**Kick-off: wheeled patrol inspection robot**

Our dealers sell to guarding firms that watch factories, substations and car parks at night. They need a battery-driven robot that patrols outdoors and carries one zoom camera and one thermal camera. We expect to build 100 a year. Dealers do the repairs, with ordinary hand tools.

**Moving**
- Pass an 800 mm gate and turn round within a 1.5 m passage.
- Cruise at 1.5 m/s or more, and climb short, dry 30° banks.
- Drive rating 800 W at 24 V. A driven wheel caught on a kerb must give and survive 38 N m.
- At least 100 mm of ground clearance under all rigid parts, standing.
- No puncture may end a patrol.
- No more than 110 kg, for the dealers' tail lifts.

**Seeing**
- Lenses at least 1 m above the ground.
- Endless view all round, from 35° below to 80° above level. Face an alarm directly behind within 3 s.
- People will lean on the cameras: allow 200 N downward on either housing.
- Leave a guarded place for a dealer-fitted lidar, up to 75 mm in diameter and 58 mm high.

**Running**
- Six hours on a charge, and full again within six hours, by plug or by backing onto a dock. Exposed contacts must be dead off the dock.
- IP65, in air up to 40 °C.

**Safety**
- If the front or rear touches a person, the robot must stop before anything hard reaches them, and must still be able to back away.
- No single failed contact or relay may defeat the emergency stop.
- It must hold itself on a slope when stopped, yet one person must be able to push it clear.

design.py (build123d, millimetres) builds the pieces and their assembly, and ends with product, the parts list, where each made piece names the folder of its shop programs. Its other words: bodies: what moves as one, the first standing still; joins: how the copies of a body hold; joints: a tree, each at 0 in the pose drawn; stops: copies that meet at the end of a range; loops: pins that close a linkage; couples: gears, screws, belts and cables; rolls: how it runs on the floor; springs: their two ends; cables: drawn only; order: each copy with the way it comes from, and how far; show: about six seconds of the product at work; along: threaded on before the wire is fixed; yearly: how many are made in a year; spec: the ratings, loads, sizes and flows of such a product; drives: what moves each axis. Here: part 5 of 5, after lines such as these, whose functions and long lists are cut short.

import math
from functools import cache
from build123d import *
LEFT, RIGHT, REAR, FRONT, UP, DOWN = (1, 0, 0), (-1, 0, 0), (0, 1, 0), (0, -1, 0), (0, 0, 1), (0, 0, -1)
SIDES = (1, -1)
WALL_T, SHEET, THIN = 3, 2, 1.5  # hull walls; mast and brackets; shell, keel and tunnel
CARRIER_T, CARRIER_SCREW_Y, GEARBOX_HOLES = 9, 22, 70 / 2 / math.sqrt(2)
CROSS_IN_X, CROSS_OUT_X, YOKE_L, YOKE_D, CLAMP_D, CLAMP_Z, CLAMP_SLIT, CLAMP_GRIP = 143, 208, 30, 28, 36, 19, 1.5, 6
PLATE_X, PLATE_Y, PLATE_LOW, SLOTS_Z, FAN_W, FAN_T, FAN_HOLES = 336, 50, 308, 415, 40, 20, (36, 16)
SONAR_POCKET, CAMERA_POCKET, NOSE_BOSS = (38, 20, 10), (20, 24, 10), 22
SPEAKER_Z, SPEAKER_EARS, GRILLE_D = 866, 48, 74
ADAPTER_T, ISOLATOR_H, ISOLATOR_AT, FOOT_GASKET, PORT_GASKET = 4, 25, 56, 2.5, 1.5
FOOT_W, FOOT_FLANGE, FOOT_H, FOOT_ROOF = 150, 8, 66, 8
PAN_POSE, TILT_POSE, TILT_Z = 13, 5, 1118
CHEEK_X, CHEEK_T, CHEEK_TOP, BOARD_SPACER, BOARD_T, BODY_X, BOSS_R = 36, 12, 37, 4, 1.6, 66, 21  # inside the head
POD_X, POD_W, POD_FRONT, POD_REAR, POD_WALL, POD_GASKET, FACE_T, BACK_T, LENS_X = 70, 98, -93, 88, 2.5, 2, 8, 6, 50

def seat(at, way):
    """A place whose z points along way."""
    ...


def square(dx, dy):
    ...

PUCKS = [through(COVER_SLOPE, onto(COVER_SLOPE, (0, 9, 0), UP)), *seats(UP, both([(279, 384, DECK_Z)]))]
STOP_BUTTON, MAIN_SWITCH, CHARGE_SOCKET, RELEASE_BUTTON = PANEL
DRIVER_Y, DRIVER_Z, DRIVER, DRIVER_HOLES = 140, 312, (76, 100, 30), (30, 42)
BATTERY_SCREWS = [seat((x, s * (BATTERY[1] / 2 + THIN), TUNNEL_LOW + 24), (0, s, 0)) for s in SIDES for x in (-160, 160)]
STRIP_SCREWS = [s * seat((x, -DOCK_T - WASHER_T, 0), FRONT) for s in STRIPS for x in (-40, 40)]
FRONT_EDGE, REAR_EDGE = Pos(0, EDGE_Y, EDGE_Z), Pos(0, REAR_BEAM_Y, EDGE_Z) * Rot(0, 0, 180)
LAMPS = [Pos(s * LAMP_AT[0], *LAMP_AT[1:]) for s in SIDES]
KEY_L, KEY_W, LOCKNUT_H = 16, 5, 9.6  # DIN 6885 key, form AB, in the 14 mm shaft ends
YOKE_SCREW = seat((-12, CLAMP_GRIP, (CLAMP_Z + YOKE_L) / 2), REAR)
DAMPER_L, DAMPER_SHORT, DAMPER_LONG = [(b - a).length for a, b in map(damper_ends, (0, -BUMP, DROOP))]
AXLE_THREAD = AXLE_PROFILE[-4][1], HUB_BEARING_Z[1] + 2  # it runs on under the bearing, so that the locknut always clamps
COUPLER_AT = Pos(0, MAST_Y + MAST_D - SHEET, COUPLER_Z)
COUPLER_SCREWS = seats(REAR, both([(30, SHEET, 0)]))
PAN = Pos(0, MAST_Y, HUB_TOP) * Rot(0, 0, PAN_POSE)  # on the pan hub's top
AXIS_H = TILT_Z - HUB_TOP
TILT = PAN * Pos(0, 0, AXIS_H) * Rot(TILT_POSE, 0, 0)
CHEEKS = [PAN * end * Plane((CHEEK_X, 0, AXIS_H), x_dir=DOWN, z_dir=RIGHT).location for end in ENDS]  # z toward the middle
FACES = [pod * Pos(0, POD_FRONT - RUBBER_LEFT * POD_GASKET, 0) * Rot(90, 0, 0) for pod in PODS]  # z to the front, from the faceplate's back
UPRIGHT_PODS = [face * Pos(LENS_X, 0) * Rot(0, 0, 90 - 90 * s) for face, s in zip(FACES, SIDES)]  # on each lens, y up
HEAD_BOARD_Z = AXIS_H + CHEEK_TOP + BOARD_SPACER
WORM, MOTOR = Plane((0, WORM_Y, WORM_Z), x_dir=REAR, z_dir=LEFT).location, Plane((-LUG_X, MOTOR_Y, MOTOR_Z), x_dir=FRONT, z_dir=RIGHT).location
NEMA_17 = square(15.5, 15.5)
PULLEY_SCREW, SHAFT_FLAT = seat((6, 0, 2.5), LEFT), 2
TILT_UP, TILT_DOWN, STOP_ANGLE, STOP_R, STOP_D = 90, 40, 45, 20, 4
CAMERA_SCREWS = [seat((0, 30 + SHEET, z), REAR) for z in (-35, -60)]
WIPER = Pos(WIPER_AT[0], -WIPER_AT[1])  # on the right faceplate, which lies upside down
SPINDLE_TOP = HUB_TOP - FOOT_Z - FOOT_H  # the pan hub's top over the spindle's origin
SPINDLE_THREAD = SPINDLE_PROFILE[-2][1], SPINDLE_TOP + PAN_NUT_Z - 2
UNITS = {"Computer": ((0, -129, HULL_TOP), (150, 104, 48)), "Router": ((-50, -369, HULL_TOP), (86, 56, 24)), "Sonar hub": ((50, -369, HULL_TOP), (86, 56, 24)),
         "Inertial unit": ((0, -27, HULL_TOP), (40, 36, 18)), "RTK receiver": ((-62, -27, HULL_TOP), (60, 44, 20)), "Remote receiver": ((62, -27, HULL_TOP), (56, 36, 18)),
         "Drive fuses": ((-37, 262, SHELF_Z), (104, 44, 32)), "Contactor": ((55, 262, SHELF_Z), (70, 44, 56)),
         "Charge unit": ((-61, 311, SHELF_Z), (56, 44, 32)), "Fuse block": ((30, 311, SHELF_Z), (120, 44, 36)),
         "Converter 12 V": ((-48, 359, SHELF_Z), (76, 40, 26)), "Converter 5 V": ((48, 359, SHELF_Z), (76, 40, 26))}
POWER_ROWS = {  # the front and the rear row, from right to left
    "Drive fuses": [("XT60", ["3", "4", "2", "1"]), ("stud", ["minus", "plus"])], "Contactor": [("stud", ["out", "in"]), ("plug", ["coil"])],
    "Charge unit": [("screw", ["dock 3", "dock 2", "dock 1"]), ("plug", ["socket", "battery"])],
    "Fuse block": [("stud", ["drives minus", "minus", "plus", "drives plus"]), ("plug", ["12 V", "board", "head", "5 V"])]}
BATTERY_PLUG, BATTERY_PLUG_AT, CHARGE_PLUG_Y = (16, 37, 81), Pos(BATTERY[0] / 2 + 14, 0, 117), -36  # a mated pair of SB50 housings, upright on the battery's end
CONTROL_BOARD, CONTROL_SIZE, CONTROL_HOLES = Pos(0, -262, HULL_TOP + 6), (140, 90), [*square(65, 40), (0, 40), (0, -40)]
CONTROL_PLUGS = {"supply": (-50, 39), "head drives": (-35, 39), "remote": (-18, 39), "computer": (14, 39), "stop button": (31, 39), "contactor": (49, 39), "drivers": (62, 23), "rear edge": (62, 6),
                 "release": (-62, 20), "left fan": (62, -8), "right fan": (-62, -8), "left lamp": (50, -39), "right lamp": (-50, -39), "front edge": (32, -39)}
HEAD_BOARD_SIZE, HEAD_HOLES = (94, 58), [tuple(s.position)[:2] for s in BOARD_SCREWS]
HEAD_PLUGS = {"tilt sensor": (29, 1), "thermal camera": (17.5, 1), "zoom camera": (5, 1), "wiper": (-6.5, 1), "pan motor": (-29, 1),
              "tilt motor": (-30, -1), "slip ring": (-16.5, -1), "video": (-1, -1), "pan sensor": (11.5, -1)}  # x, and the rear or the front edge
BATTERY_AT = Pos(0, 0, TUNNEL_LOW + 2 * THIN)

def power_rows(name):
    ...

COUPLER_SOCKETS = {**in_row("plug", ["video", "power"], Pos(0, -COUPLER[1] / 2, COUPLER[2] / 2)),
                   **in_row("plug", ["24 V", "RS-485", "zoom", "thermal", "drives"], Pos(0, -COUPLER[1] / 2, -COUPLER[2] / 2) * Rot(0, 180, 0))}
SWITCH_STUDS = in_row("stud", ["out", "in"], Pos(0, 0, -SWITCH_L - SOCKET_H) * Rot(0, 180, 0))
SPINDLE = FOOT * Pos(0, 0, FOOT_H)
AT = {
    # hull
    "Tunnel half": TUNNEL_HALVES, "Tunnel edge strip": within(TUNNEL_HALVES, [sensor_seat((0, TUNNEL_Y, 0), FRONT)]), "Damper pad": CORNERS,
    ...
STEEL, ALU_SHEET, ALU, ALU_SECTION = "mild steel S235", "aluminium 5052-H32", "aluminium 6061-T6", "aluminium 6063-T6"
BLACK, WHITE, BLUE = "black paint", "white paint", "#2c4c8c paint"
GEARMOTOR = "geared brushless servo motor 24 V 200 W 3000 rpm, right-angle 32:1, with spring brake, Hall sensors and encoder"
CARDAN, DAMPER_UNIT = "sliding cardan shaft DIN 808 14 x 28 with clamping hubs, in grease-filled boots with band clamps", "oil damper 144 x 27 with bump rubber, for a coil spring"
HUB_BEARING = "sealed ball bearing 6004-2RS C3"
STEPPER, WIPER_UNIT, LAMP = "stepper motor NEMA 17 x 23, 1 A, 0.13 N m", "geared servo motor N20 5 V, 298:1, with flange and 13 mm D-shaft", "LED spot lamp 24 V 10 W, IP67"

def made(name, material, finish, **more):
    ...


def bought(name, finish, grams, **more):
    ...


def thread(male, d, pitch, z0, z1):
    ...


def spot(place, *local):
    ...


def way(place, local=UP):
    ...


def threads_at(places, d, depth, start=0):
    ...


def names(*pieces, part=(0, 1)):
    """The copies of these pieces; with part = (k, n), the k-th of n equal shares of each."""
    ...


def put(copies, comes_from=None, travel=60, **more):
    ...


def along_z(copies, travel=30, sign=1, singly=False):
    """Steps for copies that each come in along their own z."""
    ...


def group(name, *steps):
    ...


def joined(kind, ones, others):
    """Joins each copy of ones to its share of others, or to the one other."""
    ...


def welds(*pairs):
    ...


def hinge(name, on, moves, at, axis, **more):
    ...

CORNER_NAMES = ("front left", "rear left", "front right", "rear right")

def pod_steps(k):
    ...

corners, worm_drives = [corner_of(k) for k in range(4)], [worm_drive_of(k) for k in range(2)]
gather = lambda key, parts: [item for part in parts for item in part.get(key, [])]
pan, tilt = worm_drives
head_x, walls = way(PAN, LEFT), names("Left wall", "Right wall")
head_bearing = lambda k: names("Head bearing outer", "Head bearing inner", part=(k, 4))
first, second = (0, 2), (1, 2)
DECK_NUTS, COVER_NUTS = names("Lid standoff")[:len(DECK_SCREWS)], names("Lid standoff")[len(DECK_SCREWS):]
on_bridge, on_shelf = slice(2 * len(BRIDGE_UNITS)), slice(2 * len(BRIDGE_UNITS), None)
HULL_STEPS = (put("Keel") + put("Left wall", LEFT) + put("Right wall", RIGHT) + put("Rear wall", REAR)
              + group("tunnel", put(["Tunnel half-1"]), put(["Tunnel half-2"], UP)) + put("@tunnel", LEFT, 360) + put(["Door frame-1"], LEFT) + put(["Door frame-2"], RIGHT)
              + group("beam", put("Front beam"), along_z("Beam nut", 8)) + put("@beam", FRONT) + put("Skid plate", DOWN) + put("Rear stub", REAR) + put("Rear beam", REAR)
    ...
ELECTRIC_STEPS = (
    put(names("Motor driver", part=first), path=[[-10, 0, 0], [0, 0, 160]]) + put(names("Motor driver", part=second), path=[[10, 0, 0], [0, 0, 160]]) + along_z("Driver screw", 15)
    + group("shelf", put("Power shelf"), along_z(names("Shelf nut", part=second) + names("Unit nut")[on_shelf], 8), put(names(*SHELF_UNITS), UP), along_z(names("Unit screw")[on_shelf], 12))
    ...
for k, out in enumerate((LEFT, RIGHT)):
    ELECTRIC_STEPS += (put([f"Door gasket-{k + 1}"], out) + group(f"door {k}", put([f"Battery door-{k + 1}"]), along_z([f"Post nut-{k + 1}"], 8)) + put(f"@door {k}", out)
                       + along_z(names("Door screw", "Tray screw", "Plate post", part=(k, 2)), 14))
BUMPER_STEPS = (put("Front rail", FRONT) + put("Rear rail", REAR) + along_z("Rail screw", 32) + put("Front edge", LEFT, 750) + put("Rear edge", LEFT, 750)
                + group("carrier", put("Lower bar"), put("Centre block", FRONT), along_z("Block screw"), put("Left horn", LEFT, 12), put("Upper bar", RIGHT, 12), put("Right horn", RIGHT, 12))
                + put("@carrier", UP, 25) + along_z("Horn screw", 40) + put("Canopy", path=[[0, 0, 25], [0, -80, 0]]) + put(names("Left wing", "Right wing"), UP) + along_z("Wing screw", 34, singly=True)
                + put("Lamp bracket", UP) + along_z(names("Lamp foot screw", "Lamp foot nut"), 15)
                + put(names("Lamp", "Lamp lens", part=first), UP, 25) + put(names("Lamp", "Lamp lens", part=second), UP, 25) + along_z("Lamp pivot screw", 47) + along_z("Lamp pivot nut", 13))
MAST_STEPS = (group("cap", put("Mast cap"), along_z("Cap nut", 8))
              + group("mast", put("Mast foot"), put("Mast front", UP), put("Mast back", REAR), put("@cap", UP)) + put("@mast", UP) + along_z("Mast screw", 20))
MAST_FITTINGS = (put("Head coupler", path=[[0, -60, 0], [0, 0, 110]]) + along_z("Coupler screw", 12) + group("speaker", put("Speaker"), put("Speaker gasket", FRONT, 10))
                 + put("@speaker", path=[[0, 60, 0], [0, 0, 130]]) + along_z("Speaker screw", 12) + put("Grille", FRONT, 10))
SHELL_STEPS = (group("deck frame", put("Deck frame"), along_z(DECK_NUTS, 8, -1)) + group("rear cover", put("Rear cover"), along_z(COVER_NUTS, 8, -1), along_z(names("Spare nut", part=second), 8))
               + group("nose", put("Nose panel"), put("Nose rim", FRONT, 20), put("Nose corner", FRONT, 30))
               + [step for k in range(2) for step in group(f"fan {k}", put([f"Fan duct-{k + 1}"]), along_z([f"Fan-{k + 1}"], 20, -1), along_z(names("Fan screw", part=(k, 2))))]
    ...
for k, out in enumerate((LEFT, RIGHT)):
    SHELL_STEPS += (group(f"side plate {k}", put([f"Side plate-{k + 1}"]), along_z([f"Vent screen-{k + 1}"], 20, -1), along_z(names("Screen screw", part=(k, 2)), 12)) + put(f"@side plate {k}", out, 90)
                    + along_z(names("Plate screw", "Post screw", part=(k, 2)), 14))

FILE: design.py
HEAD_STEPS = (
    put(["Adapter plate-1"], UP) + put("Isolator", UP) + put("Adapter sleeve", UP) + put(["Adapter plate-2"], UP) + put("Foot gasket", UP)
    + group("head", put("Pan hub"), put("Cheek dowel", UP, 10), put(head_bearing(0), UP), put("Pan spacer", DOWN), put(head_bearing(1), DOWN), put("Pan seal", DOWN), put("Pan spindle", DOWN, 80),
            pan["wheel"], put("@pan wheel", UP, 35), put("Pan nut", UP, 15), along_z(["Wheel screw-1"], 8), put("Slip ring", DOWN, 20), along_z("Slip ring screw", 12), pan["sensor"], pan["fit"],
            group("left cheek", put(["Cheek-1"]), along_z("Stop post", 12), put(head_bearing(2), head_x, 40), put(["Head seal-1"], head_x, 10), tilt["wheel"], put("@tilt wheel", way(CHEEKS[0]), 30), tilt["fit"]),
            put("@left cheek", UP, 80), group("right cheek", put(["Cheek-2"]), put(head_bearing(3), way(PAN, RIGHT), 40), put(["Head seal-2"], way(PAN, RIGHT), 10)), put("@right cheek", UP, 100),
            along_z("Cheek screw", 45), put("Tilt shaft", head_x, 180), along_z(["Wheel screw-2"], 8), along_z("Lead grommet", 12), tilt["sensor"],
            put("Board spacer", UP, 10), put("Head board", UP), along_z("Head board screw", 10),
            pod_steps(0), pod_steps(1), put("Body seal", in_place="wound"), group("body front", put("Body front"), along_z("Body insert", 10)), put("@body front", way(PAN, FRONT), 80),
            put("Body back", way(PAN, REAR), 80), along_z("Collar screw"), along_z("Body screw", 70),
            put("Spindle O-ring", DOWN, 50), put("Head foot", DOWN, 80), along_z("Spindle screw", 15),
            put("Port gasket", FRONT, 10), put("Port cover", FRONT, 10), along_z(names("Port screw", "Breather"), 10))
    + put("@head", UP) + along_z("Foot screw", 22, singly=True))

WELDS = (welds(*[(wall, other) for wall in walls for other in ("Keel", "Rear wall", "Hull rim", "Front beam", "Tunnel half-1", "Tunnel half-2")], ("Keel", "Rear wall"), ("Keel", "Hull rim"), ("Rear wall", "Hull rim"), ("Tunnel half-1", "Tunnel half-2"),
               *[(frame, half) for frame in names("Door frame") for half in names("Tunnel half")], ("Skid plate", "Front beam"), ("Skid plate", "Keel"),
               *[(stub, other) for stub in names("Rear stub") for other in ("Rear wall", "Rear beam")]) + joined("weld", "Damper pad", walls)
         + welds(*[(f"{side} skirt", other) for side, end in zip(("Left", "Right"), names("Nose corner")) for other in ("Shell floor", f"{side} flank", end)],
                 *[(f"{side} flank", other) for side, end in zip(("Left", "Right"), names("Nose corner")) for other in ("Hood", "Tail", "Deck frame", "Shell floor", end)],
                 ("Tail", "Deck frame"), ("Tail", "Shell floor"), ("Hood", "Deck frame"), ("Hood", "Nose rim"), ("Shell floor", "Nose panel"),
                 *[(rim, other) for rim in names("Nose rim") for other in names("Nose corner", "Nose panel")], *[(end, other) for end in names("Nose corner") for other in ("Nose panel", "Shell floor")], ("Rear cover", "Deck frame"))
         + welds(("Mast front", "Mast back"), *[(half, end) for half in ("Mast front", "Mast back") for end in ("Mast foot", "Mast cap")]))  # MIG on steel, TIG on aluminium; the seams run all round and fill the open corners, and the shell's are ground smooth
PRESSED = (joined("press", "Shell standoff", "Shell floor") + joined("press", "Belly standoff", "Keel") + joined("press", "Strip sleeve", "Dock block") + joined("press", "Spare nut", names("Deck lid", "Rear cover"))
           + joined("press", "Clevis nut", walls) + joined("press", "Dock standoff", "Rear wall") + joined("press", names("Crossmember nut", "Mast nut"), "Crossmember")
           + joined("press", "Tray nut", "Battery tray") + joined("press", "Post nut", "Battery door") + joined("press", "Shelf nut", names("Bridge", "Power shelf")) + joined("press", "Standoff", "Bridge")
           + joined("press", "Door standoff", "Door frame") + joined("press", "Beam nut", "Front beam") + joined("press", "Cap nut", "Mast cap") + joined("press", "Mudguard nut", "Shell floor")
           + joined("press", names("Unit nut")[on_bridge], "Bridge") + joined("press", names("Unit nut")[on_shelf], "Power shelf")
           + joined("press", "Stop post", ["Cheek-1"]) + joined("press", "Stop pin", ["Wheel hub-2"]) + joined("press", "Body insert", "Body front")  # the inserts are melted in
           + joined("press", DECK_NUTS, "Deck frame") + joined("press", COVER_NUTS, "Rear cover")
           + joined("press", "Head bearing outer", ["Pan hub-1", "Pan hub-1", "Cheek-1", "Cheek-2"])
           + joined("press", names("Pan seal", "Head seal"), names("Pan hub", "Cheek")) + joined("press", "Cheek dowel", "Pan hub") + joined("press", "Bracket dowel", ["Pan hub-1", "Cheek-1"])
           + joined("snap", names("Drain valve", "Lidar plug"), names("Belly lid", "Deck lid")))
BOSSES = names("Nose sonar boss", "Rear sonar boss", "Left sonar boss", "Right sonar boss")
BONDED = (joined("glue", BOSSES, ["Nose panel-1"] * 2 + names("Left skirt", "Right skirt") * 2) + joined("glue", "Sonar", BOSSES)
          + joined("glue", names("Nose camera hood", "Side camera hood"), names("Nose panel", "Left flank", "Right flank")) + joined("glue", "Small camera", names("Nose camera hood", "Side camera hood"))
          + joined("glue", "Grille", "Mast front") + joined("glue", "Adapter plate", "Adapter sleeve") + joined("glue", "Mast cap", ["Adapter plate-1"]) + joined("glue", names("Wiper blade", "Wiper shaft"), names("Wiper spring", "Wiper arm"))
          + joined("glue", names("Front edge", "Rear edge"), names("Front rail", "Rear rail"))  # pulled into the rail, and bonded at each end against creeping out
          + joined("glue", "Lid rib", "Deck lid") + joined("glue", names("Fan duct", "Left ribs", "Right ribs", "Rear ribs"), names("Left skirt", "Right skirt") * 3)
          + joined("glue", "Pod hub", "Pod shell") + joined("glue", "Pod pad", "Pod shell") + joined("glue", "Lead grommet", "Tilt shaft")
          + joined("glue", names("Germanium window", "Glass window"), names("Thermal faceplate", "Camera faceplate")))  # polyurethane, which also seals
STUCK = joined("glue", names("Mast seal", "Deck gasket", "Rear gasket", "Dock gasket", "Hull gasket", "Belly gasket", "Speaker gasket"),
               names("Mast front", "Deck frame", "Rear cover", "Rear wall", "Hull rim", "Keel", "Speaker"))  # self-adhesive foam
# Screws that pass the hull, the shell or the head carry a sealing and locking patch, and all others take medium thread locker. Patches and locker aren't drawn

# 24 V, 50 Ah battery (29.4 V full; 100 A fuse of its own) -> main switch -> fuse block (80 A), in 10 mm2.
# Charging, 15 A: socket and dock strips -> a 20 A fuse and a diode each -> the battery's own inlet. So it charges with the switch off, nothing
#     behind the switch is live then, and the strips are dead off the dock.
#   24 V, 39 A rated, 78 A peak: fuse block -> contactor -> drive fuses (10 mm2) -> four drivers (10 A rated, 20 A peak each; 2 x 2.5 mm2 in a sleeve).
#     Each driver has one cable to its motor and brake, and one to its Hall sensors and encoder. One bus loops from the control board through all four:
#     CAN, the stop line (STO), the forward and the reverse limit, and the brake release.
#   24 V, 2.8 A: fuse block -> control board. Each contact of the stop button holds its own force-guided relay, and both in series feed the stop line:
#     the contactor's coil, the drivers' STO, and the head's three motors. Relays and contactor are read back before each start.
#     An edge that is pressed, cut or shorted bars only its own direction, so the robot can back off; if the wheels still turn toward it, the board drops the relays.
#     The sonars slow the robot to 0.3 m/s before an edge is reached; it then stops in 12 mm, within the rubber. It never reverses faster than that.
#     While the release button is held, its two contacts in series lift the brakes and it can be pushed.
#     The board also switches both lamps and both fans: the left one draws about 2 l/s in through its filter, the right one blows them out.
#   24 V, 0.5 A from the fuse block and 0.6 A from the stop line -> coupler -> slip ring -> head board. The first gives 12 V for cameras and logic;
#     the second feeds an A4988 for each stepper (1 A a phase), and 5 V for the wiper and both home sensors.
#     RS-485 passes the slip ring too, and each camera has its own Ethernet link over the head board to its own port of the router.
#   12 V, 10 A converter (3.7 A drawn): computer, router and speaker. The sonar hub, its six sonars and the three small cameras hang on the computer.
#   5 V, 5 A converter (0.5 A drawn): RTK receiver with two antennas -> inertial unit -> remote receiver, which has the second lead of the middle antenna.
# The cables are tied to adhesive mounts every 100 mm; ties and signal plugs aren't drawn
STRIP_SOCKETS = {  # from right to left
    "Computer": ["right camera", "12 V", "RTK", "router", "inertial", "head", "sound", "nose camera", "CAN", "sonars", "left camera"],
    "Router": ["12 V", "thermal", "zoom", "computer", "antenna"], "Inertial unit": ["5 V", "computer", "5 V out"], "Remote receiver": ["5 V", "antenna", "control"],
    "Sonar hub": ["2", "6", "4", "computer", "3", "5", "1"], "RTK receiver": ["antenna 3", "5 V", "antenna 2", "computer", "5 V out"],
    "Converter 12 V": ["router", "computer", "in", "speaker"], "Converter 5 V": ["in", "out"]}
DRIVER_SOCKETS = {"supply": (0, 31), "bus in": (-20, 31), "bus out": (20, 31), "motor": (-12, -31), "feedback": (12, -31)}
PLUG_H, SIDE_PLUG_H = 7, 2.4


def back_of(place, depth, x=0, y=0):
    return place * Pos(x, y, -depth) * Rot(180, 0, 0)


# Where the cables end: z points out of the socket
SOCKET = {
    **{f"{name} {label}": Pos(*at) * Pos((w - 10) * ((k + 0.5) / len(labels) - 0.5), 0, h) for name, labels in STRIP_SOCKETS.items() for at, (w, _, h) in [UNITS[name]] for k, label in enumerate(labels)},
    **{f"{name} {label}": Pos(*UNITS[name][0]) * place for name in POWER_ROWS for _, row in power_rows(name) for label, place in row.items()},
    **{f"{name} {label}": at * place for name, at, row in (("Coupler", COUPLER_AT, COUPLER_SOCKETS), ("Main switch", MAIN_SWITCH, SWITCH_STUDS)) for label, place in row.items()},
    **{f"Driver {k} {label}": place * Pos(*at, DRIVER[2]) for k, place in enumerate(AT["Motor driver"], 1) for label, at in DRIVER_SOCKETS.items()},
    **{f"Motor {k} {label}": seat((place * Pos(150, 0, z)).position + Vector(0, 0, 36), UP) for k, place in enumerate(AT["Gearmotor"], 1) for label, z in (("power", -60), ("feedback", -48))},
    **{f"Board {name}": CONTROL_BOARD * Pos(*at, BOARD_T + PLUG_H) for name, at in CONTROL_PLUGS.items()},
    **{f"{name} {k}": back_of(place, depth) for name, depth in (("Sonar", SONAR_POCKET[2]), ("Small camera", CAMERA_POCKET[2] + 2), ("Antenna puck", 12)) for k, place in enumerate(AT[name], 1)},
    **{f"Fan {k}": back_of(place, FAN_T, y=-16) for k, place in enumerate(AT["Fan"], 1)}, **{f"Lamp {k}": place * seat((0, 28, 0), REAR) for k, place in enumerate(LAMPS, 1)},
    **{f"Dock {k}": place * Pos(0, 0, 4) for k, place in enumerate(STRIP_SCREWS[::2], 1)},
    **{f"Battery {label}": BATTERY_AT * BATTERY_PLUG_AT * Pos(0, y) for label, y in (("plus", 8), ("minus", -8), ("charge", CHARGE_PLUG_Y))},
    **{f"Antenna puck 1 {label}": Pos(x, 0) * back_of(PUCKS[0], 12) for label, x in (("Wi-Fi", -1.6), ("remote", 1.6))},
    **{f"Speaker {label}": back_of(AT["Speaker"][0], 42, x) for label, x in (("12 V", -8), ("sound", 8))},
    **{f"Slip ring {label}": back_of(SPINDLE, FOOT_ROOF + 32, x) for label, x in (("video", -3), ("power", 3))},
    "Stop button": back_of(STOP_BUTTON, 36), "Release button": back_of(RELEASE_BUTTON, 36), "Charge socket": back_of(CHARGE_SOCKET, 26),
    "Front edge": FRONT_EDGE * seat((-292, -18, 10), (2, 1, 2)), "Rear edge": REAR_EDGE * seat((0, -18, -10), DOWN)}
# The same in the head, measured from the pan hub's top
HEAD_SOCKET = {
    **{f"Board {name}": seat((x, side * HEAD_BOARD_SIZE[1] / 2, HEAD_BOARD_Z + BOARD_T + SIDE_PLUG_H), (0, side, 0)) for name, (x, side) in HEAD_PLUGS.items()},
    **{f"Slip ring {label}": Pos(x, 0, -SPINDLE_TOP - 2) for label, x in (("power", -1.3), ("video", 1.3))}, "Pan motor": back_of(MOTOR, 23, x=-14), "Tilt motor": back_of(PAN.inverse() * CHEEKS[0] * MOTOR, 23, x=-14),
    "Pan sensor": seat((0, -31, 9), UP), "Tilt sensor": PAN.inverse() * CHEEKS[0] * seat((0, -31, 9), UP),
    "Thermal camera": PAN.inverse() * back_of(UPRIGHT_PODS[0], 72), "Zoom camera": PAN.inverse() * back_of(UPRIGHT_PODS[1], 96), "Wiper motor": PAN.inverse() * back_of(FACES[1] * WIPER, 30)}


def cable(d, start, end, *corners, sockets=SOCKET, frame=Location(), on="frame"):
    """A cable that leaves both sockets straight, and rounds its corners at three to four diameters."""
    ends = [(sockets[name].position, Vector(way(sockets[name]))) for name in (start, end)]
    first, last = [at + out * max(3.2 * d, (Vector(corner) - at).dot(out)) for (at, out), corner in zip(ends, (corners[0], corners[-1]))]
    points = [ends[0][0], first, *map(Vector, corners), last, ends[1][0]]
    points = points[:1] + [b for a, b in zip(points, points[1:]) if (b - a).length > 0.6]
    legs = [b - a for a, b in zip(points, points[1:])]
    slopes = [0, *[math.tan(math.radians(a.get_angle(b)) / 2) for a, b in zip(legs, legs[1:])], 0]
    through_points = [(points[0], legs[0])]
    for k in range(1, len(legs)):
        if slopes[k] > 0.01:
            radius = min(4 * d, *[0.97 * legs[j].length / (slopes[j] + slopes[j + 1]) for j in (k - 1, k)])
            through_points += [(points[k] + legs[j].normalized() * (s * radius * slopes[k]), legs[j]) for j, s in ((k - 1, -1), (k, 1))]
    through_points.append((points[-1], legs[-1]))
    in_pods = lambda p: on == "head" and (abs(p.X) > POD_X or math.hypot(p.Y, p.Z - AXIS_H) < 6)
    return {"d": d, "finish": "red rubber" if "plus" in start + end else "black rubber",
            "through": [["pods" if in_pods(p) else on, spot(frame, *p), way(frame, tuple(leg.normalized()))] for p, leg in through_points]}

# Diameter, the two sockets, and the corners of the way between them
RUNS = [
    (7, "Battery plus", "Main switch in", (214, 8, 364), (36, 8, 364), (36, 226, 364), (79, 257, 440), (82, 277, 487)),
    (7, "Main switch out", "Fuse block plus", (61, 280, 428), (42, 301, 400)),
    (7, "Battery minus", "Fuse block minus", (214, -8, 364), (20, -8, 364), (14, 225, 364), (14, 265, 388)),
    (5, "Battery charge", "Charge unit battery", (214, -36, 363), (-30, -36, 363), (-34, 190, 363), (-38, 280, 368), (-30, 305, 380)),
    (7, "Fuse block drives plus", "Contactor in", (66, 276, 406)),
    (7, "Contactor out", "Drive fuses plus", (10, 262, 406)),
    (7, "Fuse block drives minus", "Drive fuses minus", (-28, 286, 386)),
    (7, "Drive fuses 1", "Driver 1 supply", (50, 190, 390), (45, -110, 388), (42, -140, 343)),
    (7, "Drive fuses 2", "Driver 2 supply", (-20, 215, 380), (-8, 175, 372), (10, 140, 343)),
    (7, "Drive fuses 3", "Driver 3 supply", (-67, 220, 388), (-45, -110, 388), (-42, -140, 343)),
    (7, "Drive fuses 4", "Driver 4 supply", (-47, 220, 380), (-44, 165, 380)),
    (4, "Fuse block 12 V", "Converter 12 V in", (-16, 340, 376)),
    (4, "Fuse block 5 V", "Converter 5 V in", (42, 340, 376)),
    (5, "Charge socket", "Charge unit socket", (-70, 321, 478), (-69, 321, 400)),
    (3.5, "Dock 1", "Charge unit dock 1", (-40, 290, 270), (-96, 258, 290), (-96, 258, 372), (-70, 280, 374)),
    (3.5, "Dock 2", "Charge unit dock 2", (-40, 290, 290), (-96, 268, 300), (-96, 268, 372), (-78, 285, 372)),
    (3.5, "Dock 3", "Charge unit dock 3", (-40, 288, 310), (-96, 288, 310), (-96, 288, 370)),
    (4, "Fuse block board", "Board supply", (-90, 260, 440), (-90, -190, 440)),
    (4, "Board contactor", "Contactor coil", (88, -190, 446), (88, 245, 446)),
    (3, "Board release", "Release button", (-108, -200, 432), (-115, 320, 440)),
    (3, "Board head drives", "Coupler drives", (-84, -196, 431), (-98, -80, 424), (-100, 14, 424), (-28, 20, 424), (-26, 20, 388), (-22, 146, 388), (-22, 146, 440), (-30, 211, 600)),
    (4, "Board stop button", "Stop button", (88, -185, 466), (88, 235, 466), (20, 330, 470)),
    (4, "Board rear edge", "Rear edge", (82, -235, 440), (82, -225, 370), (70, -90, 388), (70, 77, 394), (10, 216, 300), (0, 340, 232), (0, 435, 232), (0, 450, 156)),
    (4, "Board front edge", "Front edge", (78, -283, 447), (78, -283, 330), (54, -380, 293), (54, -452, 293), (118, -458, 252), (132, -492, 250), (134, -511, 215),
     (124, -508, 179), (65, -474, 179), (-70, -474, 179), (-115, -508, 179), (-165, -510, 200), (-254, -530, 207)),
    (5, "Board left lamp", "Lamp 1", (85, -312, 442), (85, -312, 330), (80, -380, 293), (80, -456, 293), (150, -460, 275), (210, -410, 264)),
    (5, "Board right lamp", "Lamp 2", (-85, -312, 442), (-85, -312, 330), (-80, -380, 293), (-80, -456, 293), (-150, -450, 275), (-210, -410, 264)),
    (3, "Board left fan", "Fan 1", (110, -250, 440), (220, -30, 445)),
    (3, "Board right fan", "Fan 2", (-110, -250, 440), (-220, -30, 445)),
    (4, "Board drivers", "Driver 1 bus in", (82, -210, 440), (82, -210, 380), (50, -125, 368)),
    (4, "Driver 1 bus out", "Driver 3 bus in", (0, -160, 343)),
    (4, "Driver 3 bus out", "Driver 4 bus in", (-55, -90, 364), (-55, 90, 364)),
    (4, "Driver 4 bus out", "Driver 2 bus in", (0, 160, 343)),
    (3, "Board computer", "Computer CAN", (25, -175, 470)),
    (3, "Board remote", "Remote receiver control", (-10, -195, 478), (73, -60, 478)),
    (6, "Driver 1 motor", "Motor 1 power", (40, -107, 255)),
    (4, "Driver 1 feedback", "Motor 1 feedback", (52, -107, 250)),
    (6, "Driver 2 motor", "Motor 2 power", (40, 107, 255)),
    (4, "Driver 2 feedback", "Motor 2 feedback", (52, 107, 250)),
    (6, "Driver 3 motor", "Motor 3 power", (-40, -107, 255)),
    (4, "Driver 3 feedback", "Motor 3 feedback", (-52, -107, 250)),
    (6, "Driver 4 motor", "Motor 4 power", (-40, 107, 255)),
    (4, "Driver 4 feedback", "Motor 4 feedback", (-52, 107, 250)),
    (5, "Converter 12 V computer", "Computer 12 V", (-88, 250, 476), (-88, -60, 476)),
    (4, "Converter 12 V router", "Router 12 V", (-96, 280, 452), (-96, -330, 452)),
    (4, "Fuse block head", "Coupler 24 V", (30, 280, 394), (26, 208, 396), (16, 160, 388), (16, 158, 440), (30, 211, 600)),
    (3, "Converter 12 V speaker", "Speaker 12 V", (-20, 263, 420), (-14, 229, 390), (-14, 140, 390), (-10, 120, 500), (-8, 112, 840)),
    (4, "Converter 5 V out", "RTK receiver 5 V", (30, 330, 460), (-88, 245, 460), (-86, 20, 460)),
    (3, "RTK receiver 5 V out", "Inertial unit 5 V", (-26, -27, 440)),
    (3, "Inertial unit 5 V out", "Remote receiver 5 V", (30, -27, 438)),
    (3, "RTK receiver computer", "Computer RTK", (-45, -80, 468)),
    (3, "Inertial unit computer", "Computer inertial", (-6, -80, 468)),
    (5, "Router computer", "Computer router", (-33, -250, 476)),
    (5, "Router thermal", "Coupler thermal", (-62, -330, 484), (-32, -20, 486), (-16, 22, 440), (-14, 22, 388), (-10, 154, 386), (-10, 156, 440), (-15, 211, 600)),
    (5, "Router zoom", "Coupler zoom", (-50, -330, 484), (-22, -20, 486), (-8, 22, 440), (-6, 22, 388), (-2, 154, 386), (-2, 156, 440), (0, 211, 600)),
    (3, "Computer head", "Coupler RS-485", (4, -70, 470), (4, 28, 450), (4, 28, 388), (6, 150, 388), (6, 150, 440), (15, 211, 600)),
    (2.5, "Slip ring power", "Coupler power", (3, 137, 810), (25, 165, 810), (25, 165, 895)),  # slack, to plug the head in before it is set down
    (2.5, "Slip ring video", "Coupler video", (-3, 137, 810), (-25, 165, 810), (-25, 165, 895)),
    (3, "Computer sound", "Speaker sound", (14, -70, 470), (18, 24, 450), (18, 24, 388), (14, 120, 388), (10, 116, 500), (8, 112, 840)),
    (4, "Sonar hub computer", "Computer sonars", (50, -250, 472)),
    (3, "Sonar 1", "Sonar hub 1", (164, -405, 422), (120, -380, 445)),
    (3, "Sonar 2", "Sonar hub 2", (-164, -405, 422), (-110, -395, 445), (-10, -390, 445)),
    (3, "Sonar 3", "Sonar hub 3", (290, 199, 428), (130, 100, 458), (100, -300, 458)),
    (3, "Sonar 4", "Sonar hub 4", (-290, 199, 428), (-130, 100, 466), (-100, -290, 466)),
    (3, "Sonar 5", "Sonar hub 5", (290, -199, 428), (120, -330, 450)),
    (3, "Sonar 6", "Sonar hub 6", (-290, -199, 428), (-110, -320, 460), (0, -320, 460)),
    (3.5, "Small camera 1", "Computer nose camera", (0, -408, 422), (0, -385, 455), (15, -200, 485)),
    (3.5, "Small camera 2", "Computer left camera", (280, 0, 481), (110, -110, 484)),
    (3.5, "Small camera 3", "Computer right camera", (-280, 0, 481), (-110, -110, 484)),
    (3, "Antenna puck 1 Wi-Fi", "Router antenna", (-6, 4, 482), (-10, -60, 493), (-20, -300, 490)),
    (3, "Antenna puck 1 remote", "Remote receiver antenna", (30, 0, 465)),
    (3, "Antenna puck 2", "RTK receiver antenna 2", (240, 360, 478), (100, 40, 488), (-30, 30, 470)),
    (3, "Antenna puck 3", "RTK receiver antenna 3", (-240, 360, 478), (-110, 10, 448)),
]
HEAD_RUNS = [
    (2.5, "Slip ring power", "Board slip ring", (-1.3, 0, 37), (-8, -39, 34), (-16, -57, 40), (-16.5, -57, 75), (-16.5, -46, 98)),
    (2.5, "Slip ring video", "Board video", (1.3, 0, 37), (0, -30, 34), (-1, -57, 40), (-1, -57, 75), (-1, -46, 98)),
    (2.5, "Board pan motor", "Pan motor", (-29, 42, 98), (-29, 42, 80), (21, 38, 78), (22, 46, 60)),
    (2.5, "Board tilt motor", "Tilt motor", (-32, -50, 82), (-44, -52, 70), (-40, -55, 40), (-22, -48, 36)),
    (2, "Board pan sensor", "Pan sensor", (11.5, -48, 98), (10, -58, 70), (6, -57, 36), (0, -31, 24)),
    (2, "Board tilt sensor", "Tilt sensor", (29, 42, 98), (22, 38, 75), (19, 31, 61)),
    (2.5, "Board thermal camera", "Thermal camera", (17.5, 42, 98), (15, 57, 60), (15, 38, 54), (13, 19, 65), (13, 0, 53.5), (95, 0, 53), (105, 22, 54)),
    (2.5, "Board zoom camera", "Zoom camera", (5, 42, 98), (12, 57, 60), (12, 38, 53), (10.5, 19, 62.5), (10.5, 1, 52), (-94, -1.5, 55), (-100, 25, 54)),
    (2, "Board wiper", "Wiper motor", (-6.5, 39, 98), (9, 46, 78), (9, 50, 60), (9, 36, 57), (10.5, 18, 65.5), (12, -3.5, 54.5), (-90.5, -2, 51), (-92, 10, 30), (-100, 5, 22.5)),
]
CABLES = [cable(*run) for run in RUNS] + [cable(*run, sockets=HEAD_SOCKET, frame=PAN, on="head") for run in HEAD_RUNS]


def driven(angle):
    """All four wheels turn on level ground."""
    return {f"{tag} {joint}": value for tag in CORNER_NAMES for joint, value in (("wheel", angle), ("lower arm", 0))}


product = {
    "name": "Wheeled patrol inspection robot",
    "yearly": 100,
    "pieces": {
        "Keel": made("Keel", STEEL, BLACK),
        "Left wall": made("Left wall", STEEL, BLACK),
        "Right wall": made("Right wall", STEEL, BLACK),
        "Rear wall": made("Rear wall", STEEL, BLACK),
        "Tunnel half": made("Tunnel half", STEEL, BLACK),
        "Door frame": made("Door frame", STEEL, BLACK),
        "Front beam": made("Front beam", STEEL, BLACK),
        "Skid plate": made("Skid plate", STEEL, BLACK),
        "Rear beam": made("Rear beam", STEEL, BLACK),
        "Rear stub": made("Rear stub", STEEL, BLACK),
        "Damper pad": made("Damper pad", STEEL, BLACK),
        "Crossmember": made("Crossmember", STEEL, BLACK),
        "Door gasket": made("Door gasket", "foam", "dark grey rubber"),
        "Dock gasket": made("Dock gasket", "foam", "dark grey rubber"),
        "Deck gasket": made("Deck gasket", "foam", "dark grey rubber"),
        "Rear gasket": made("Rear gasket", "foam", "dark grey rubber"),
        "Pod gasket": made("Pod gasket", "rubber EPDM", "black rubber"),
        "Foot gasket": made("Foot gasket", "rubber EPDM", "black rubber"),
        "Port gasket": made("Port gasket", "rubber EPDM", "black rubber"),
        "Adapter sleeve": made("Adapter sleeve", "rubber EPDM", "black rubber"),
        "Battery tray": made("Battery tray", ALU_SHEET, "aluminium"),
        "Bridge": made("Bridge", ALU_SHEET, "aluminium"),
        "Power shelf": made("Power shelf", ALU_SHEET, "aluminium"),
        "Canopy": made("Canopy", ALU_SHEET, "aluminium"),
        "Sled": made("Sled", ALU_SHEET, "aluminium"),
        "Dock block": made("Dock block", "acetal (POM)", "black plastic"),
        "Dock strip": made("Dock strip", "brass C360", "brass"),
        "Left horn": made("Left horn", ALU, "aluminium"),
        "Right horn": made("Right horn", ALU, "aluminium"),
        "Centre block": made("Centre block", ALU, "aluminium"),
        "Speaker gasket": made("Speaker gasket", "foam", "dark grey rubber"),
        "Worm bracket": made("Worm bracket", ALU, "aluminium"),
        "Cheek": made("Cheek", ALU, "aluminium"),
        "Pod hub": made("Pod hub", ALU, "aluminium"),
        "Upper bar": made("Upper bar", ALU_SECTION, "aluminium"),
        "Lower bar": made("Lower bar", ALU_SECTION, "aluminium"),
        "Lid rib": made("Lid rib", ALU_SECTION, "aluminium"),
        "Front rail": made("Front rail", ALU_SECTION, BLACK),
        "Rear rail": made("Rear rail", ALU_SECTION, BLACK),
        "Lamp bracket": made("Lamp bracket", "stainless steel 304", "stainless steel"),
        "Wiper arm": made("Wiper arm", "stainless steel 304", "dark grey paint"),
        "Corner carrier": made("Corner carrier", ALU, "dark grey aluminium"),
        "Wishbone": made("Wishbone", ALU, "dark grey aluminium"),
        "Upright": made("Upright", ALU, "dark grey aluminium"),
        "Clevis": made("Clevis", ALU, "dark grey aluminium"),
        "Hub axle": made("Hub axle", "alloy steel 42CrMo4", "zinc steel", threads=[thread(True, 20, 1, *AXLE_THREAD)]),
        "Hub spacer": made("Hub spacer", "free-cutting steel 11SMnPb30", "zinc steel"),
        "Spring": made("Spring", "spring steel", "dark grey paint"),
        "Rim": made("Rim", "aluminium A356", "polished aluminium", inside=BLACK),
        "Hub cap": made("Hub cap", ALU, "polished aluminium"),
        "Tyre": made("Tyre", "rubber NR", "black rubber"),
        "Battery door": made("Battery door", ALU_SHEET, BLACK),
        "Side plate": made("Side plate", ALU_SHEET, BLACK),
        "Left wing": made("Left wing", ALU_SHEET, BLACK),
        "Right wing": made("Right wing", ALU_SHEET, BLACK),
        "Shell floor": made("Shell floor", ALU_SHEET, BLACK),
        "Adapter plate": made("Adapter plate", ALU_SHEET, BLACK),
        "Left skirt": made("Left skirt", ALU_SHEET, WHITE),
        "Right skirt": made("Right skirt", ALU_SHEET, WHITE),
        "Left flank": made("Left flank", ALU_SHEET, WHITE),
        "Right flank": made("Right flank", ALU_SHEET, WHITE),
        "Hood": made("Hood", ALU_SHEET, WHITE),
        "Tail": made("Tail", ALU_SHEET, WHITE),
        "Deck frame": made("Deck frame", ALU_SHEET, WHITE),
        "Deck lid": made("Deck lid", ALU_SHEET, WHITE),
        "Mast foot": made("Mast foot", ALU_SHEET, WHITE),
        "Mast front": made("Mast front", ALU_SHEET, WHITE),
        "Mast back": made("Mast back", ALU_SHEET, WHITE),
        "Mast cap": made("Mast cap", ALU_SHEET, WHITE),
        "Grille": made("Grille", ALU_SHEET, WHITE),
        "Port cover": made("Port cover", ALU_SHEET, WHITE),
        "Nose rim": made("Nose rim", ALU_SHEET, BLUE),
        "Nose corner": made("Nose corner", ALU_SHEET, BLUE),
        "Nose panel": made("Nose panel", ALU_SHEET, BLUE),
        "Rear cover": made("Rear cover", ALU_SHEET, BLUE),
        "Rear lid": made("Rear lid", ALU_SHEET, BLUE),
        "Nose sonar boss": made("Nose sonar boss", "PA12", BLUE),
        "Nose camera hood": made("Nose camera hood", "PA12", BLUE),
        "Rear sonar boss": made("Rear sonar boss", "PA12", WHITE),
        "Left sonar boss": made("Left sonar boss", "PA12", WHITE),
        "Right sonar boss": made("Right sonar boss", "PA12", WHITE),
        "Side camera hood": made("Side camera hood", "PA12", WHITE),
        "Lidar guard": made("Lidar guard", "PA12", WHITE),
        "Body front": made("Body front", "PA12", WHITE),
        "Body back": made("Body back", "PA12", WHITE),
        "Head foot": made("Head foot", "aluminium A356", WHITE),
        "Pan hub": made("Pan hub", ALU, WHITE),
        "Pan spacer": made("Pan spacer", ALU, "aluminium"),
        "Pod back": made("Pod back", ALU, WHITE),
        "Thermal faceplate": made("Thermal faceplate", ALU, WHITE),
        "Camera faceplate": made("Camera faceplate", ALU, WHITE),
        "Pod shell": made("Pod shell", ALU_SECTION, WHITE),
        "Pan spindle": made("Pan spindle", "stainless steel 303", "stainless steel", threads=[thread(True, 20, 1, *SPINDLE_THREAD)]),
        "Tilt shaft": made("Tilt shaft", "stainless steel 303", "stainless steel"),
        "Wheel hub": made("Wheel hub", "stainless steel 303", "stainless steel"),
        "Worm": made("Worm", "alloy steel 42CrMo4", "steel"),
        "Worm wheel": made("Worm wheel", "phosphor bronze", "bronze"),
        "Control board": made("Control board", "FR4", "green plastic"),
        "Head board": made("Head board", "FR4", "green plastic"),
        "Hull rim": made("Hull rim", STEEL, BLACK),
        "Hull gasket": made("Hull gasket", "foam", "dark grey rubber"),
        "Belly lid": made("Belly lid", ALU_SHEET, BLACK),
        "Belly gasket": made("Belly gasket", "foam", "dark grey rubber"),
        "Fan duct": made("Fan duct", "PA12", "white plastic"),
        "Left ribs": made("Left ribs", "PA12", WHITE),
        "Right ribs": made("Right ribs", "PA12", WHITE),
        "Rear ribs": made("Rear ribs", "PA12", WHITE),
        "Pod pad": made("Pod pad", ALU_SHEET, WHITE),
        "Wiper spring": made("Wiper spring", "stainless spring steel 301", "stainless steel", flexible=True),
        "Gearmotor": bought(GEARMOTOR, "black paint", 2600, threads=threads_at([Pos(*p) for p in square(GEARBOX_HOLES, GEARBOX_HOLES)], 5, 10)),
        "Gearmotor shaft": bought(GEARMOTOR, "steel", 65),
        "Cardan yoke": bought(CARDAN, "steel", 95, threads=threads_at([YOKE_SCREW], 6, 12, CLAMP_GRIP + CLAMP_SLIT / 2)),
        "Cardan cross": bought(CARDAN, "steel", 20),
        "Cardan sleeve": bought(CARDAN, "steel", 85),
        "Cardan spline": bought(CARDAN, "steel", 75),
        "Cardan boot": bought(CARDAN, "black rubber", 8, material="rubber NBR"),
        "Boot cuff": bought(CARDAN, "black rubber", 6, material="rubber NBR"),
        "Damper body": bought(DAMPER_UNIT, "black aluminium", 130, threads=[thread(True, 28, 1, 80, DAMPER_L - 22)]),
        "Damper rod": bought(DAMPER_UNIT, "steel", 80),
        "Preload ring": bought("preload ring M28 x 1", "black aluminium", 14, threads=[thread(False, 28, 1, 0, 6)]),
        "Pivot bush": bought("flanged polymer bush 8 x 10 x 15", "dark grey plastic", 1, material="acetal (POM)"),
        "Pivot screw": bought("shoulder screw ISO 7379 8 x 25, M6", "zinc steel", 17, threads=[thread(True, 6, 1, -25, -36)]),
        "Hub bearing outer": bought(HUB_BEARING, "steel", 48),
        "Hub bearing inner": bought(HUB_BEARING, "steel", 21),
        "Hub circlip": bought("circlip DIN 472 42 x 1.75", "blackened steel", 6, material="spring steel", flexible=True),
        "Locknut": bought("self-locking shaft nut GUK M20 x 1", "zinc steel", 28, threads=[thread(False, 20, 1, 0, LOCKNUT_H)]),
        "Axle key": bought("parallel key DIN 6885 AB 5 x 5 x 16", "steel", 3),
        "Shaft seal": bought("lip seal 14 x 26 x 7", "black rubber", 5, material="rubber NBR"),
        "Carrier O-ring": {"bought": "ORING 56x2"},
        "Wiper O-ring": {"bought": "ORING 3x1"},
        "Battery": bought("lithium battery 24 V 50 Ah in a case with M5 inserts, with protection board, 100 A fuse, thermistor, SB50 outlet and XT60 charging inlet", "blue plastic", 8600, threads=threads_at([BATTERY_AT.inverse() * s for s in BATTERY_SCREWS], 5, 10, THIN)),
        "Motor driver": bought("brushless servo driver 24 V 15 A, 30 A peak, CAN, with soft start, STO and two limit inputs, and a brake output with release input", "black aluminium", 280, threads=threads_at([seat((*s, 0), DOWN) for s in square(*DRIVER_HOLES)], 4, 9)),
        "Computer": bought("fanless computer 12 V 30 W", "dark grey aluminium", 900),
        "Router": bought("Wi-Fi router and switch 2.4 GHz 12 V 4 W", "dark grey aluminium", 150),
        "Sonar hub": bought("ultrasonic hub RS-485 12 V 1 W", "dark grey aluminium", 90),
        "Inertial unit": bought("inertial unit 5 V 0.5 W", "dark grey aluminium", 40),
        "RTK receiver": bought("RTK receiver 5 V 1.5 W", "dark grey aluminium", 70),
        "Remote receiver": bought("remote control receiver 5 V 0.5 W", "dark grey aluminium", 25),
        "Fuse block": bought("fuse block 32 V with M6 studs, minus bar, 80 A MIDI fuse and four mini blade fuses", "dark grey aluminium", 200),
        "Contactor": bought("DC contactor 24 V 100 A with M6 studs and mirror contact", "dark grey aluminium", 300),
        "Charge unit": bought("ideal diode module 32 V with two inputs, each with a 20 A blade fuse", "dark grey aluminium", 70),
        "Drive fuses": bought("power distributor 32 V with M6 studs and four XT60 outputs, each with a 25 A blade fuse", "dark grey aluminium", 140),
        "Converter 12 V": bought("DC converter 24 V to 12 V 10 A", "dark grey aluminium", 160),
        "Converter 5 V": bought("DC converter 24 V to 5 V 5 A", "dark grey aluminium", 120),
        "Fan": bought("twin fan 80 x 40 x 20, 24 V 3 W, 100 Pa, 10 l/s", "black plastic", 60, material="PBT-GF30"),
        "Vent filter": bought("pleated membrane filter cartridge 72 x 28 x 40 with sealing flange, IP65", "black plastic", 30, material="ABS"),
        "Vent screen": bought("mesh guard 80 x 40 with M3 threads", "stainless steel", 20, threads=threads_at([Pos(*s) for s in square(*FAN_HOLES)], 3, SHEET)),
        "Drain valve": bought("push-in duckbill drain valve for a 10 mm hole", "black rubber", 1, material="rubber EPDM"),
        "Lidar plug": bought("blind grommet for a 16 mm hole", "white rubber", 1, material="rubber EPDM"),
        "Shim": bought("laminated slotted shim M5, 2 thick, peels in steps of 0.05", "stainless steel", 1.5),
        "Strip sleeve": bought("brass spacer 4.3 x 8 x 10", "brass", 3, material="brass C360"),
        "Strip washer": bought("conical washer DIN 6796 M4", "stainless steel", 0.4),
        "Bridge edge strip": bought("U edge strip for 2 mm sheet", "black rubber", 2, material="rubber EPDM"),
        "Tunnel edge strip": bought("U edge strip for 1.5 mm sheet", "black rubber", 8, material="rubber EPDM"),
        "Mast edge strip": bought("U edge strip for 2 mm sheet", "black rubber", 3, material="rubber EPDM"),
        "Plate post": bought("hexagon spacer M5 x 90, male and female", "zinc steel", 38, threads=[thread(False, 5, 0.8, 0, -12), thread(True, 5, 0.8, -90, -97)]),
        "Front edge": bought("safety edge 20 x 700 with 8.2 kOhm end resistor", "black rubber", 210, material="rubber EPDM"),
        "Rear edge": bought("safety edge 20 x 700 with 8.2 kOhm end resistor", "black rubber", 210, material="rubber EPDM"),
        "Lamp": bought(LAMP, "black paint", 220),
        "Lamp lens": bought(LAMP, "chrome", 15),
        "Gland": {"bought": "GLAND M12"},
        "Gland nut": bought("gland nut M12 x 1.5", "black plastic", 1, threads=[thread(False, 12, 1.5, 0, 4)]),
        "Sonar": bought("twin ultrasonic sensor 12 V, IP67", "black plastic", 15),
        "Small camera": bought("USB camera 5 V, IP67", "black plastic", 12),
        "Antenna puck": bought("flat combination antenna for GNSS, Wi-Fi and 868 MHz, stud M10", "black plastic", 35, threads=[thread(True, 10, 1.5, 0, -12)]),
        "Puck nut": {"bought": "ISO4035 M10"},
        "Stop button": bought("emergency stop button 22 mm, two NC contacts", "red plastic", 55, threads=[thread(True, 22, 1, 0, -14)]),
        "Main switch": bought("battery switch 24 V 100 A with M8 studs and a 22 mm neck, IP67", "black plastic", 130, threads=[thread(True, 22, 1, 9.5, -THIN)]),
        "Release button": bought("push button 22 mm, two NO contacts, 24 V 3 A, IP67", "black plastic", 35, threads=[thread(True, 22, 1, 0, -14)]),
        "Charge socket": bought("charging socket 22 mm with cap, 24 V 15 A", "black plastic", 35, threads=[thread(True, 22, 1, 0, -14)]),
        "Panel nut": bought("panel nut M22 x 1", "black plastic", 3, threads=[thread(False, 22, 1, 0, 4)]),
        "Speaker": bought("active speaker 12 V 10 W, IP65", "black plastic", 190, threads=threads_at([Pos(0, s * SPEAKER_EARS) for s in SIDES], 3, 7.5)),
        "Head coupler": bought("feed-through terminal block 24 V 2 A, with connectors for two Ethernet links and six cores", "black plastic", 45, threads=threads_at(COUPLER_SCREWS, 3, 8, SHEET)),
        "Isolator": bought("vibration mount 20 x 25, stud M6 x 18 and thread M6", "black rubber", 24, threads=[thread(True, 6, 1, 0, -18), thread(False, 6, 1, ISOLATOR_H, ISOLATOR_H - 8)]),
        "Mast seal": bought("self-adhesive closed-cell foam strip 4 x 25", "dark grey rubber", 8, material="foam"),
        "Body seal": bought("self-adhesive closed-cell foam tape 1.5", "light grey rubber", 2, material="foam"),
        "Body insert": {"bought": "INSERT M3x6"},
        "Tolerance ring": bought("tolerance ring 25 x 26 x 5, slips at 10 N m", "stainless steel", 1, material="stainless spring steel 301"),
        "Wheel circlip": bought("circlip DIN 471 25 x 1.2", "blackened steel", 2, material="spring steel", flexible=True),
        "Stop pin": bought("hardened dowel ISO 8734 4 x 12", "steel", 1.2),
        "Stop post": bought("hardened dowel ISO 8734 4 x 16", "steel", 1.6),
        "Breather": bought("membrane vent M6", "stainless steel", 2, threads=[thread(True, 6, 1, 0, -5)]),
        "Slip ring": bought("capsule slip ring 12.5 mm, 18 ways, 2 A, eight of them paired for two 100BASE-TX links", "black plastic", 20),
        "Head bearing outer": {"bought": "BEARING 6804"},
        "Head bearing inner": {"bought": "BEARING 6804"},
        "Pan nut": bought("self-locking shaft nut GUK M20 x 1", "zinc steel", 28, threads=[thread(False, 20, 1, 0, LOCKNUT_H)]),
        "Pan seal": bought("lip seal 55 x 63 x 5", "black rubber", 7, material="rubber NBR"),
        "Spindle O-ring": {"bought": "ORING 48x1.5"},
        "Lead grommet": bought("split grommet for a 10 mm hole", "black rubber", 0.3, material="rubber EPDM"),
        "Head seal": bought("lip seal 24 x 32 x 4", "black rubber", 2, material="rubber NBR"),
        "Worm bearing outer": bought("flanged ball bearing F625", "steel", 4),
        "Worm bearing inner": bought("flanged ball bearing F625", "steel", 1.5),
        "Stepper": bought(STEPPER, "black paint", 134, threads=threads_at([Pos(*s) for s in NEMA_17], 3, 5)),
        "Stepper rotor": bought(STEPPER, "steel", 6),
        "Worm pulley": bought("GT2 pulley, 32 teeth, bore 5", "aluminium", 8, threads=threads_at([PULLEY_SCREW], 3, 4.4, -1)),
        "Motor pulley": bought("GT2 pulley, 16 teeth, bore 5", "aluminium", 3, threads=threads_at([PULLEY_SCREW], 3, 4.4, -1)),
        "Belt": bought("toothed belt GT2, 120 x 6", "black rubber", 1, material="rubber CR"),
        "Home pin": {"bought": "ISO2338 2x10"},
        "Cheek dowel": {"bought": "ISO2338 3x8"},
        "Bracket dowel": {"bought": "ISO2338 3x8"},
        "Home sensor": bought("slotted optical sensor 5 V", "black plastic", 3),
        "Germanium window": bought("germanium window 52 x 3", "black glass", 34, material="glass"),
        "Glass window": bought("coated glass window 52 x 3", "clear", 16, material="glass"),
        "Thermal camera": bought("thermal camera 640 x 512, 25 mm lens, 12 V 3 W", "black aluminium", 210, threads=threads_at(CAMERA_SCREWS, 3, 6, SHEET)),
        "Zoom camera": bought("zoom camera block 30x, 12 V 5 W", "black aluminium", 300, threads=threads_at(CAMERA_SCREWS, 3, 6, SHEET)),
        "Wiper motor": bought(WIPER_UNIT, "steel", 12),
        "Wiper shaft": bought(WIPER_UNIT, "steel", 1),
        "Wiper blade": bought("wiper rubber 55 mm with spine and saddle", "black rubber", 1, material="rubber EPDM"),
        "Board spacer": bought("nylon spacer 3.2 x 6 x 4", "white plastic", 0.1, material="PA6"),
        "Standoff": {"bought": "STANDOFF M3x8"},
        "Lid standoff": {"bought": "STANDOFF M4x3"},
        "Dock standoff": {"bought": "STANDOFF M4x3"},
        "Door standoff": {"bought": "STANDOFF M4x4"},
        "Belly standoff": {"bought": "STANDOFF M4x3"},
        "Shell standoff": {"bought": "STANDOFF M5x5"},
        "Clevis nut": {"bought": "CLINCH M5"},
        "Beam nut": {"bought": "CLINCH M5"},
        "Crossmember nut": {"bought": "CLINCH M5"},
        "Mast nut": {"bought": "CLINCH M6"},
        "Cap nut": {"bought": "CLINCH M6"},
        "Tray nut": {"bought": "CLINCH M5"},
        "Post nut": {"bought": "CLINCH M5"},
        "Shelf nut": {"bought": "CLINCH M4"},
        "Unit nut": {"bought": "CLINCH M4"},
        "Mudguard nut": {"bought": "CLINCH M4"},
        "Spare nut": {"bought": "CLINCH M4"},
        "Eye nut": {"bought": "ISO7040 M8"},
        "Lamp foot nut": {"bought": "ISO7040 M6"},
        "Lamp pivot nut": {"bought": "ISO7040 M5"},
        "Worm nut": {"bought": "ISO7040 M5"},
        "Carrier screw": {"bought": "ISO4762 M6x16"},
        "Gearbox screw": {"bought": "ISO4762 M5x20"},
        "Eye screw": {"bought": "ISO4762 M8x40"},
        "Rim screw": {"bought": "ISO4762 M8x16", "finish": "stainless steel"},
        "Horn screw": {"bought": "ISO4762 M6x16"},
        "Block screw": {"bought": "ISO4762 M5x12"},
        "Shell screw": {"bought": "ISO4762 M5x8"},
        "Mast screw": {"bought": "ISO4762 M6x12"},
        "Lamp pivot screw": {"bought": "ISO4762 M5x45", "finish": "stainless steel"},
        "Rail screw": {"bought": "ISO4762 M4x10"},
        "Body screw": {"bought": "ISO4762 M3x20", "finish": "stainless steel"},
        "Spindle screw": {"bought": "ISO4762 M4x12"},
        "Slip ring screw": {"bought": "ISO4762 M3x8"},
        "Cheek screw": {"bought": "ISO4762 M4x20"},
        "Bracket screw": {"bought": "ISO4762 M3x10"},
        "Sensor screw": {"bought": "ISO4762 M3x8"},
        "Face screw": {"bought": "ISO4762 M3x14", "finish": "stainless steel"},
        "Back screw": {"bought": "ISO4762 M3x12", "finish": "stainless steel"},
        "Wiper screw": {"bought": "ISO4762 M2x6"},
        "Leaf screw": {"bought": "ISO4762 M2x3", "finish": "stainless steel"},
        "Strip screw": {"bought": "ISO4762 M4x16"},
        "Dock screw": {"bought": "ISO7380 M4x14"},
        "Crossmember screw": {"bought": "ISO7380 M5x10"},
        "Battery screw": {"bought": "ISO7380 M5x10"},
        "Tray screw": {"bought": "ISO7380 M5x8"},
        "Door screw": {"bought": "ISO7380 M4x6"},
        "Belly screw": {"bought": "ISO7380 M4x6"},
        "Plate screw": {"bought": "ISO7380 M4x8"},
        "Mudguard screw": {"bought": "ISO7380 M4x6"},
        "Post screw": {"bought": "ISO7380 M5x10"},
        "Driver screw": {"bought": "ISO7380 M4x10"},
        "Unit screw": {"bought": "ISO7380 M4x8"},
        "Shelf screw": {"bought": "ISO7380 M4x10"},
        "Control board screw": {"bought": "ISO7380 M3x6"},
        "Wing screw": {"bought": "ISO7380 M5x8", "finish": "stainless steel"},
        "Lamp foot screw": {"bought": "ISO7380 M6x14", "finish": "stainless steel"},
        "Arm clevis screw": {"bought": "ISO7380 M5x16"},
        "Wall clevis screw": {"bought": "ISO7380 M5x12"},
        "Lid screw": {"bought": "ISO7380 M4x5", "finish": "stainless steel"},
        "Spare screw": {"bought": "ISO7380 M4x5", "finish": "stainless steel"},
        "Screen screw": {"bought": "ISO7380 M3x4", "finish": "stainless steel"},
        "Speaker screw": {"bought": "ISO7380 M3x8", "finish": "stainless steel"},
        "Coupler screw": {"bought": "ISO7380 M3x8", "finish": "stainless steel"},
        "Foot screw": {"bought": "ISO7380 M6x20", "finish": "stainless steel"},
        "Port screw": {"bought": "ISO7380 M3x8", "finish": "stainless steel"},
        "Stepper screw": {"bought": "ISO7380 M3x8"},
        "Head board screw": {"bought": "ISO7380 M3x10"},
        "Collar screw": {"bought": "ISO7380 M3x8", "finish": "stainless steel"},
        "Pod hub screw": {"bought": "ISO7380 M4x8"},
        "Sled screw": {"bought": "ISO7380 M3x6"},
        "Camera screw": {"bought": "ISO7380 M3x6"},
        "Yoke screw": {"bought": "ISO4762 M6x16"},
        "Wheel screw": {"bought": "ISO4026 M5x6"},
        "Pod set screw": {"bought": "ISO4026 M5x6"},
        "Pulley screw": {"bought": "ISO4026 M3x4"},
        "Fan screw": {"bought": "TAPPING 2.9x25"},
        "Filter screw": {"bought": "TAPPING 2.9x9.5", "finish": "stainless steel"},
        "Guard screw": {"bought": "TAPPING 2.9x9.5"},
    },
    "bodies": {
        "frame": ["Keel-1"],
        **{body: copies for part in corners + worm_drives for body, copies in part["bodies"].items()},
        "head": names("Pan hub", "Pan seal", "Head bearing outer", "Head seal", "Cheek", "Cheek screw", "Cheek dowel", "Bracket dowel", "Worm bracket", "Bracket screw", "Home sensor", "Sensor screw", "Worm bearing outer",
                      "Stepper", "Stepper screw", "Belt", "Board spacer", "Head board", "Head board screw", "Body front", "Body back", "Body seal", "Body insert", "Body screw", "Collar screw", "Stop post"),
        "pods": names("Tilt shaft", "Lead grommet", "Pod shell", "Pod pad", "Pod hub", "Pod hub screw", "Pod set screw", "Thermal faceplate", "Camera faceplate", "Pod gasket", "Pod back", "Face screw", "Back screw",
                      "Germanium window", "Glass window", "Sled", "Sled screw", "Camera screw", "Thermal camera", "Zoom camera", "Wiper motor", "Wiper screw", "Wiper O-ring", "Stop pin")
                + names("Wheel hub", "Tolerance ring", "Worm wheel", "Wheel circlip", "Wheel screw", "Home pin", "Head bearing inner", part=second),
        "wiper": names("Wiper shaft", "Wiper arm", "Wiper spring", "Leaf screw", "Wiper blade"),
    },
    "joins": WELDS + PRESSED + BONDED + STUCK + gather("joins", corners + worm_drives),
    "joints": [*gather("joints", corners), hinge("pan", "frame", "head", spot(PAN), UP), hinge("tilt", "head", "pods", spot(TILT), head_x, range=[-TILT_UP - TILT_POSE, TILT_DOWN - TILT_POSE]),
               *gather("joints", worm_drives), hinge("wiper", "pods", "wiper", spot(FACES[1] * WIPER), way(FACES[1]), range=[0, 70])],
    "loops": gather("loops", corners),
    "stops": gather("stops", corners),
    "springs": gather("springs", corners),
    "couples": gather("couples", worm_drives),
    "drives": [*gather("drives", corners + worm_drives), {"joint": "wiper", "by": names("Wiper motor", "Wiper shaft"), "rated": 0.1, "peak": 0.3, "speed": 120}],
    "rolls": {"along": list(FRONT), "wheels": [[f"{tag} wheel", tyre] for tag, tyre in zip(CORNER_NAMES, names("Tyre"))], "driven_by": "front left wheel"},
    "cables": CABLES,
    "order": HULL_STEPS + gather("drive", corners) + ELECTRIC_STEPS + BUMPER_STEPS + gather("steps", corners) + MAST_STEPS + SHELL_STEPS + gather("mount", corners) + MAST_FITTINGS + HEAD_STEPS,
    "show": [{"move": {**driven(180), "pan": -60}, "seconds": 2}, {"move": {"pan": 130, "tilt": -55}, "seconds": 1.6}, {"move": {"pan": 20, "tilt": 25, "wiper": 70}, "seconds": 1.2},
             {"move": {**driven(320), "pan": 0, "tilt": 0, "wiper": 0}, "seconds": 1.6}],
    "spec": {"size": [700, 1059, 1191], "grams": 87000, "volts": 24, "watts": 800, "ip": 65, "run_hours": 6,
             "loads": [{"joint": "rear left wheel", "newton_metres": 38}, {"on": "Pod shell-1", "newtons": 200, "way": list(DOWN)}]},
}
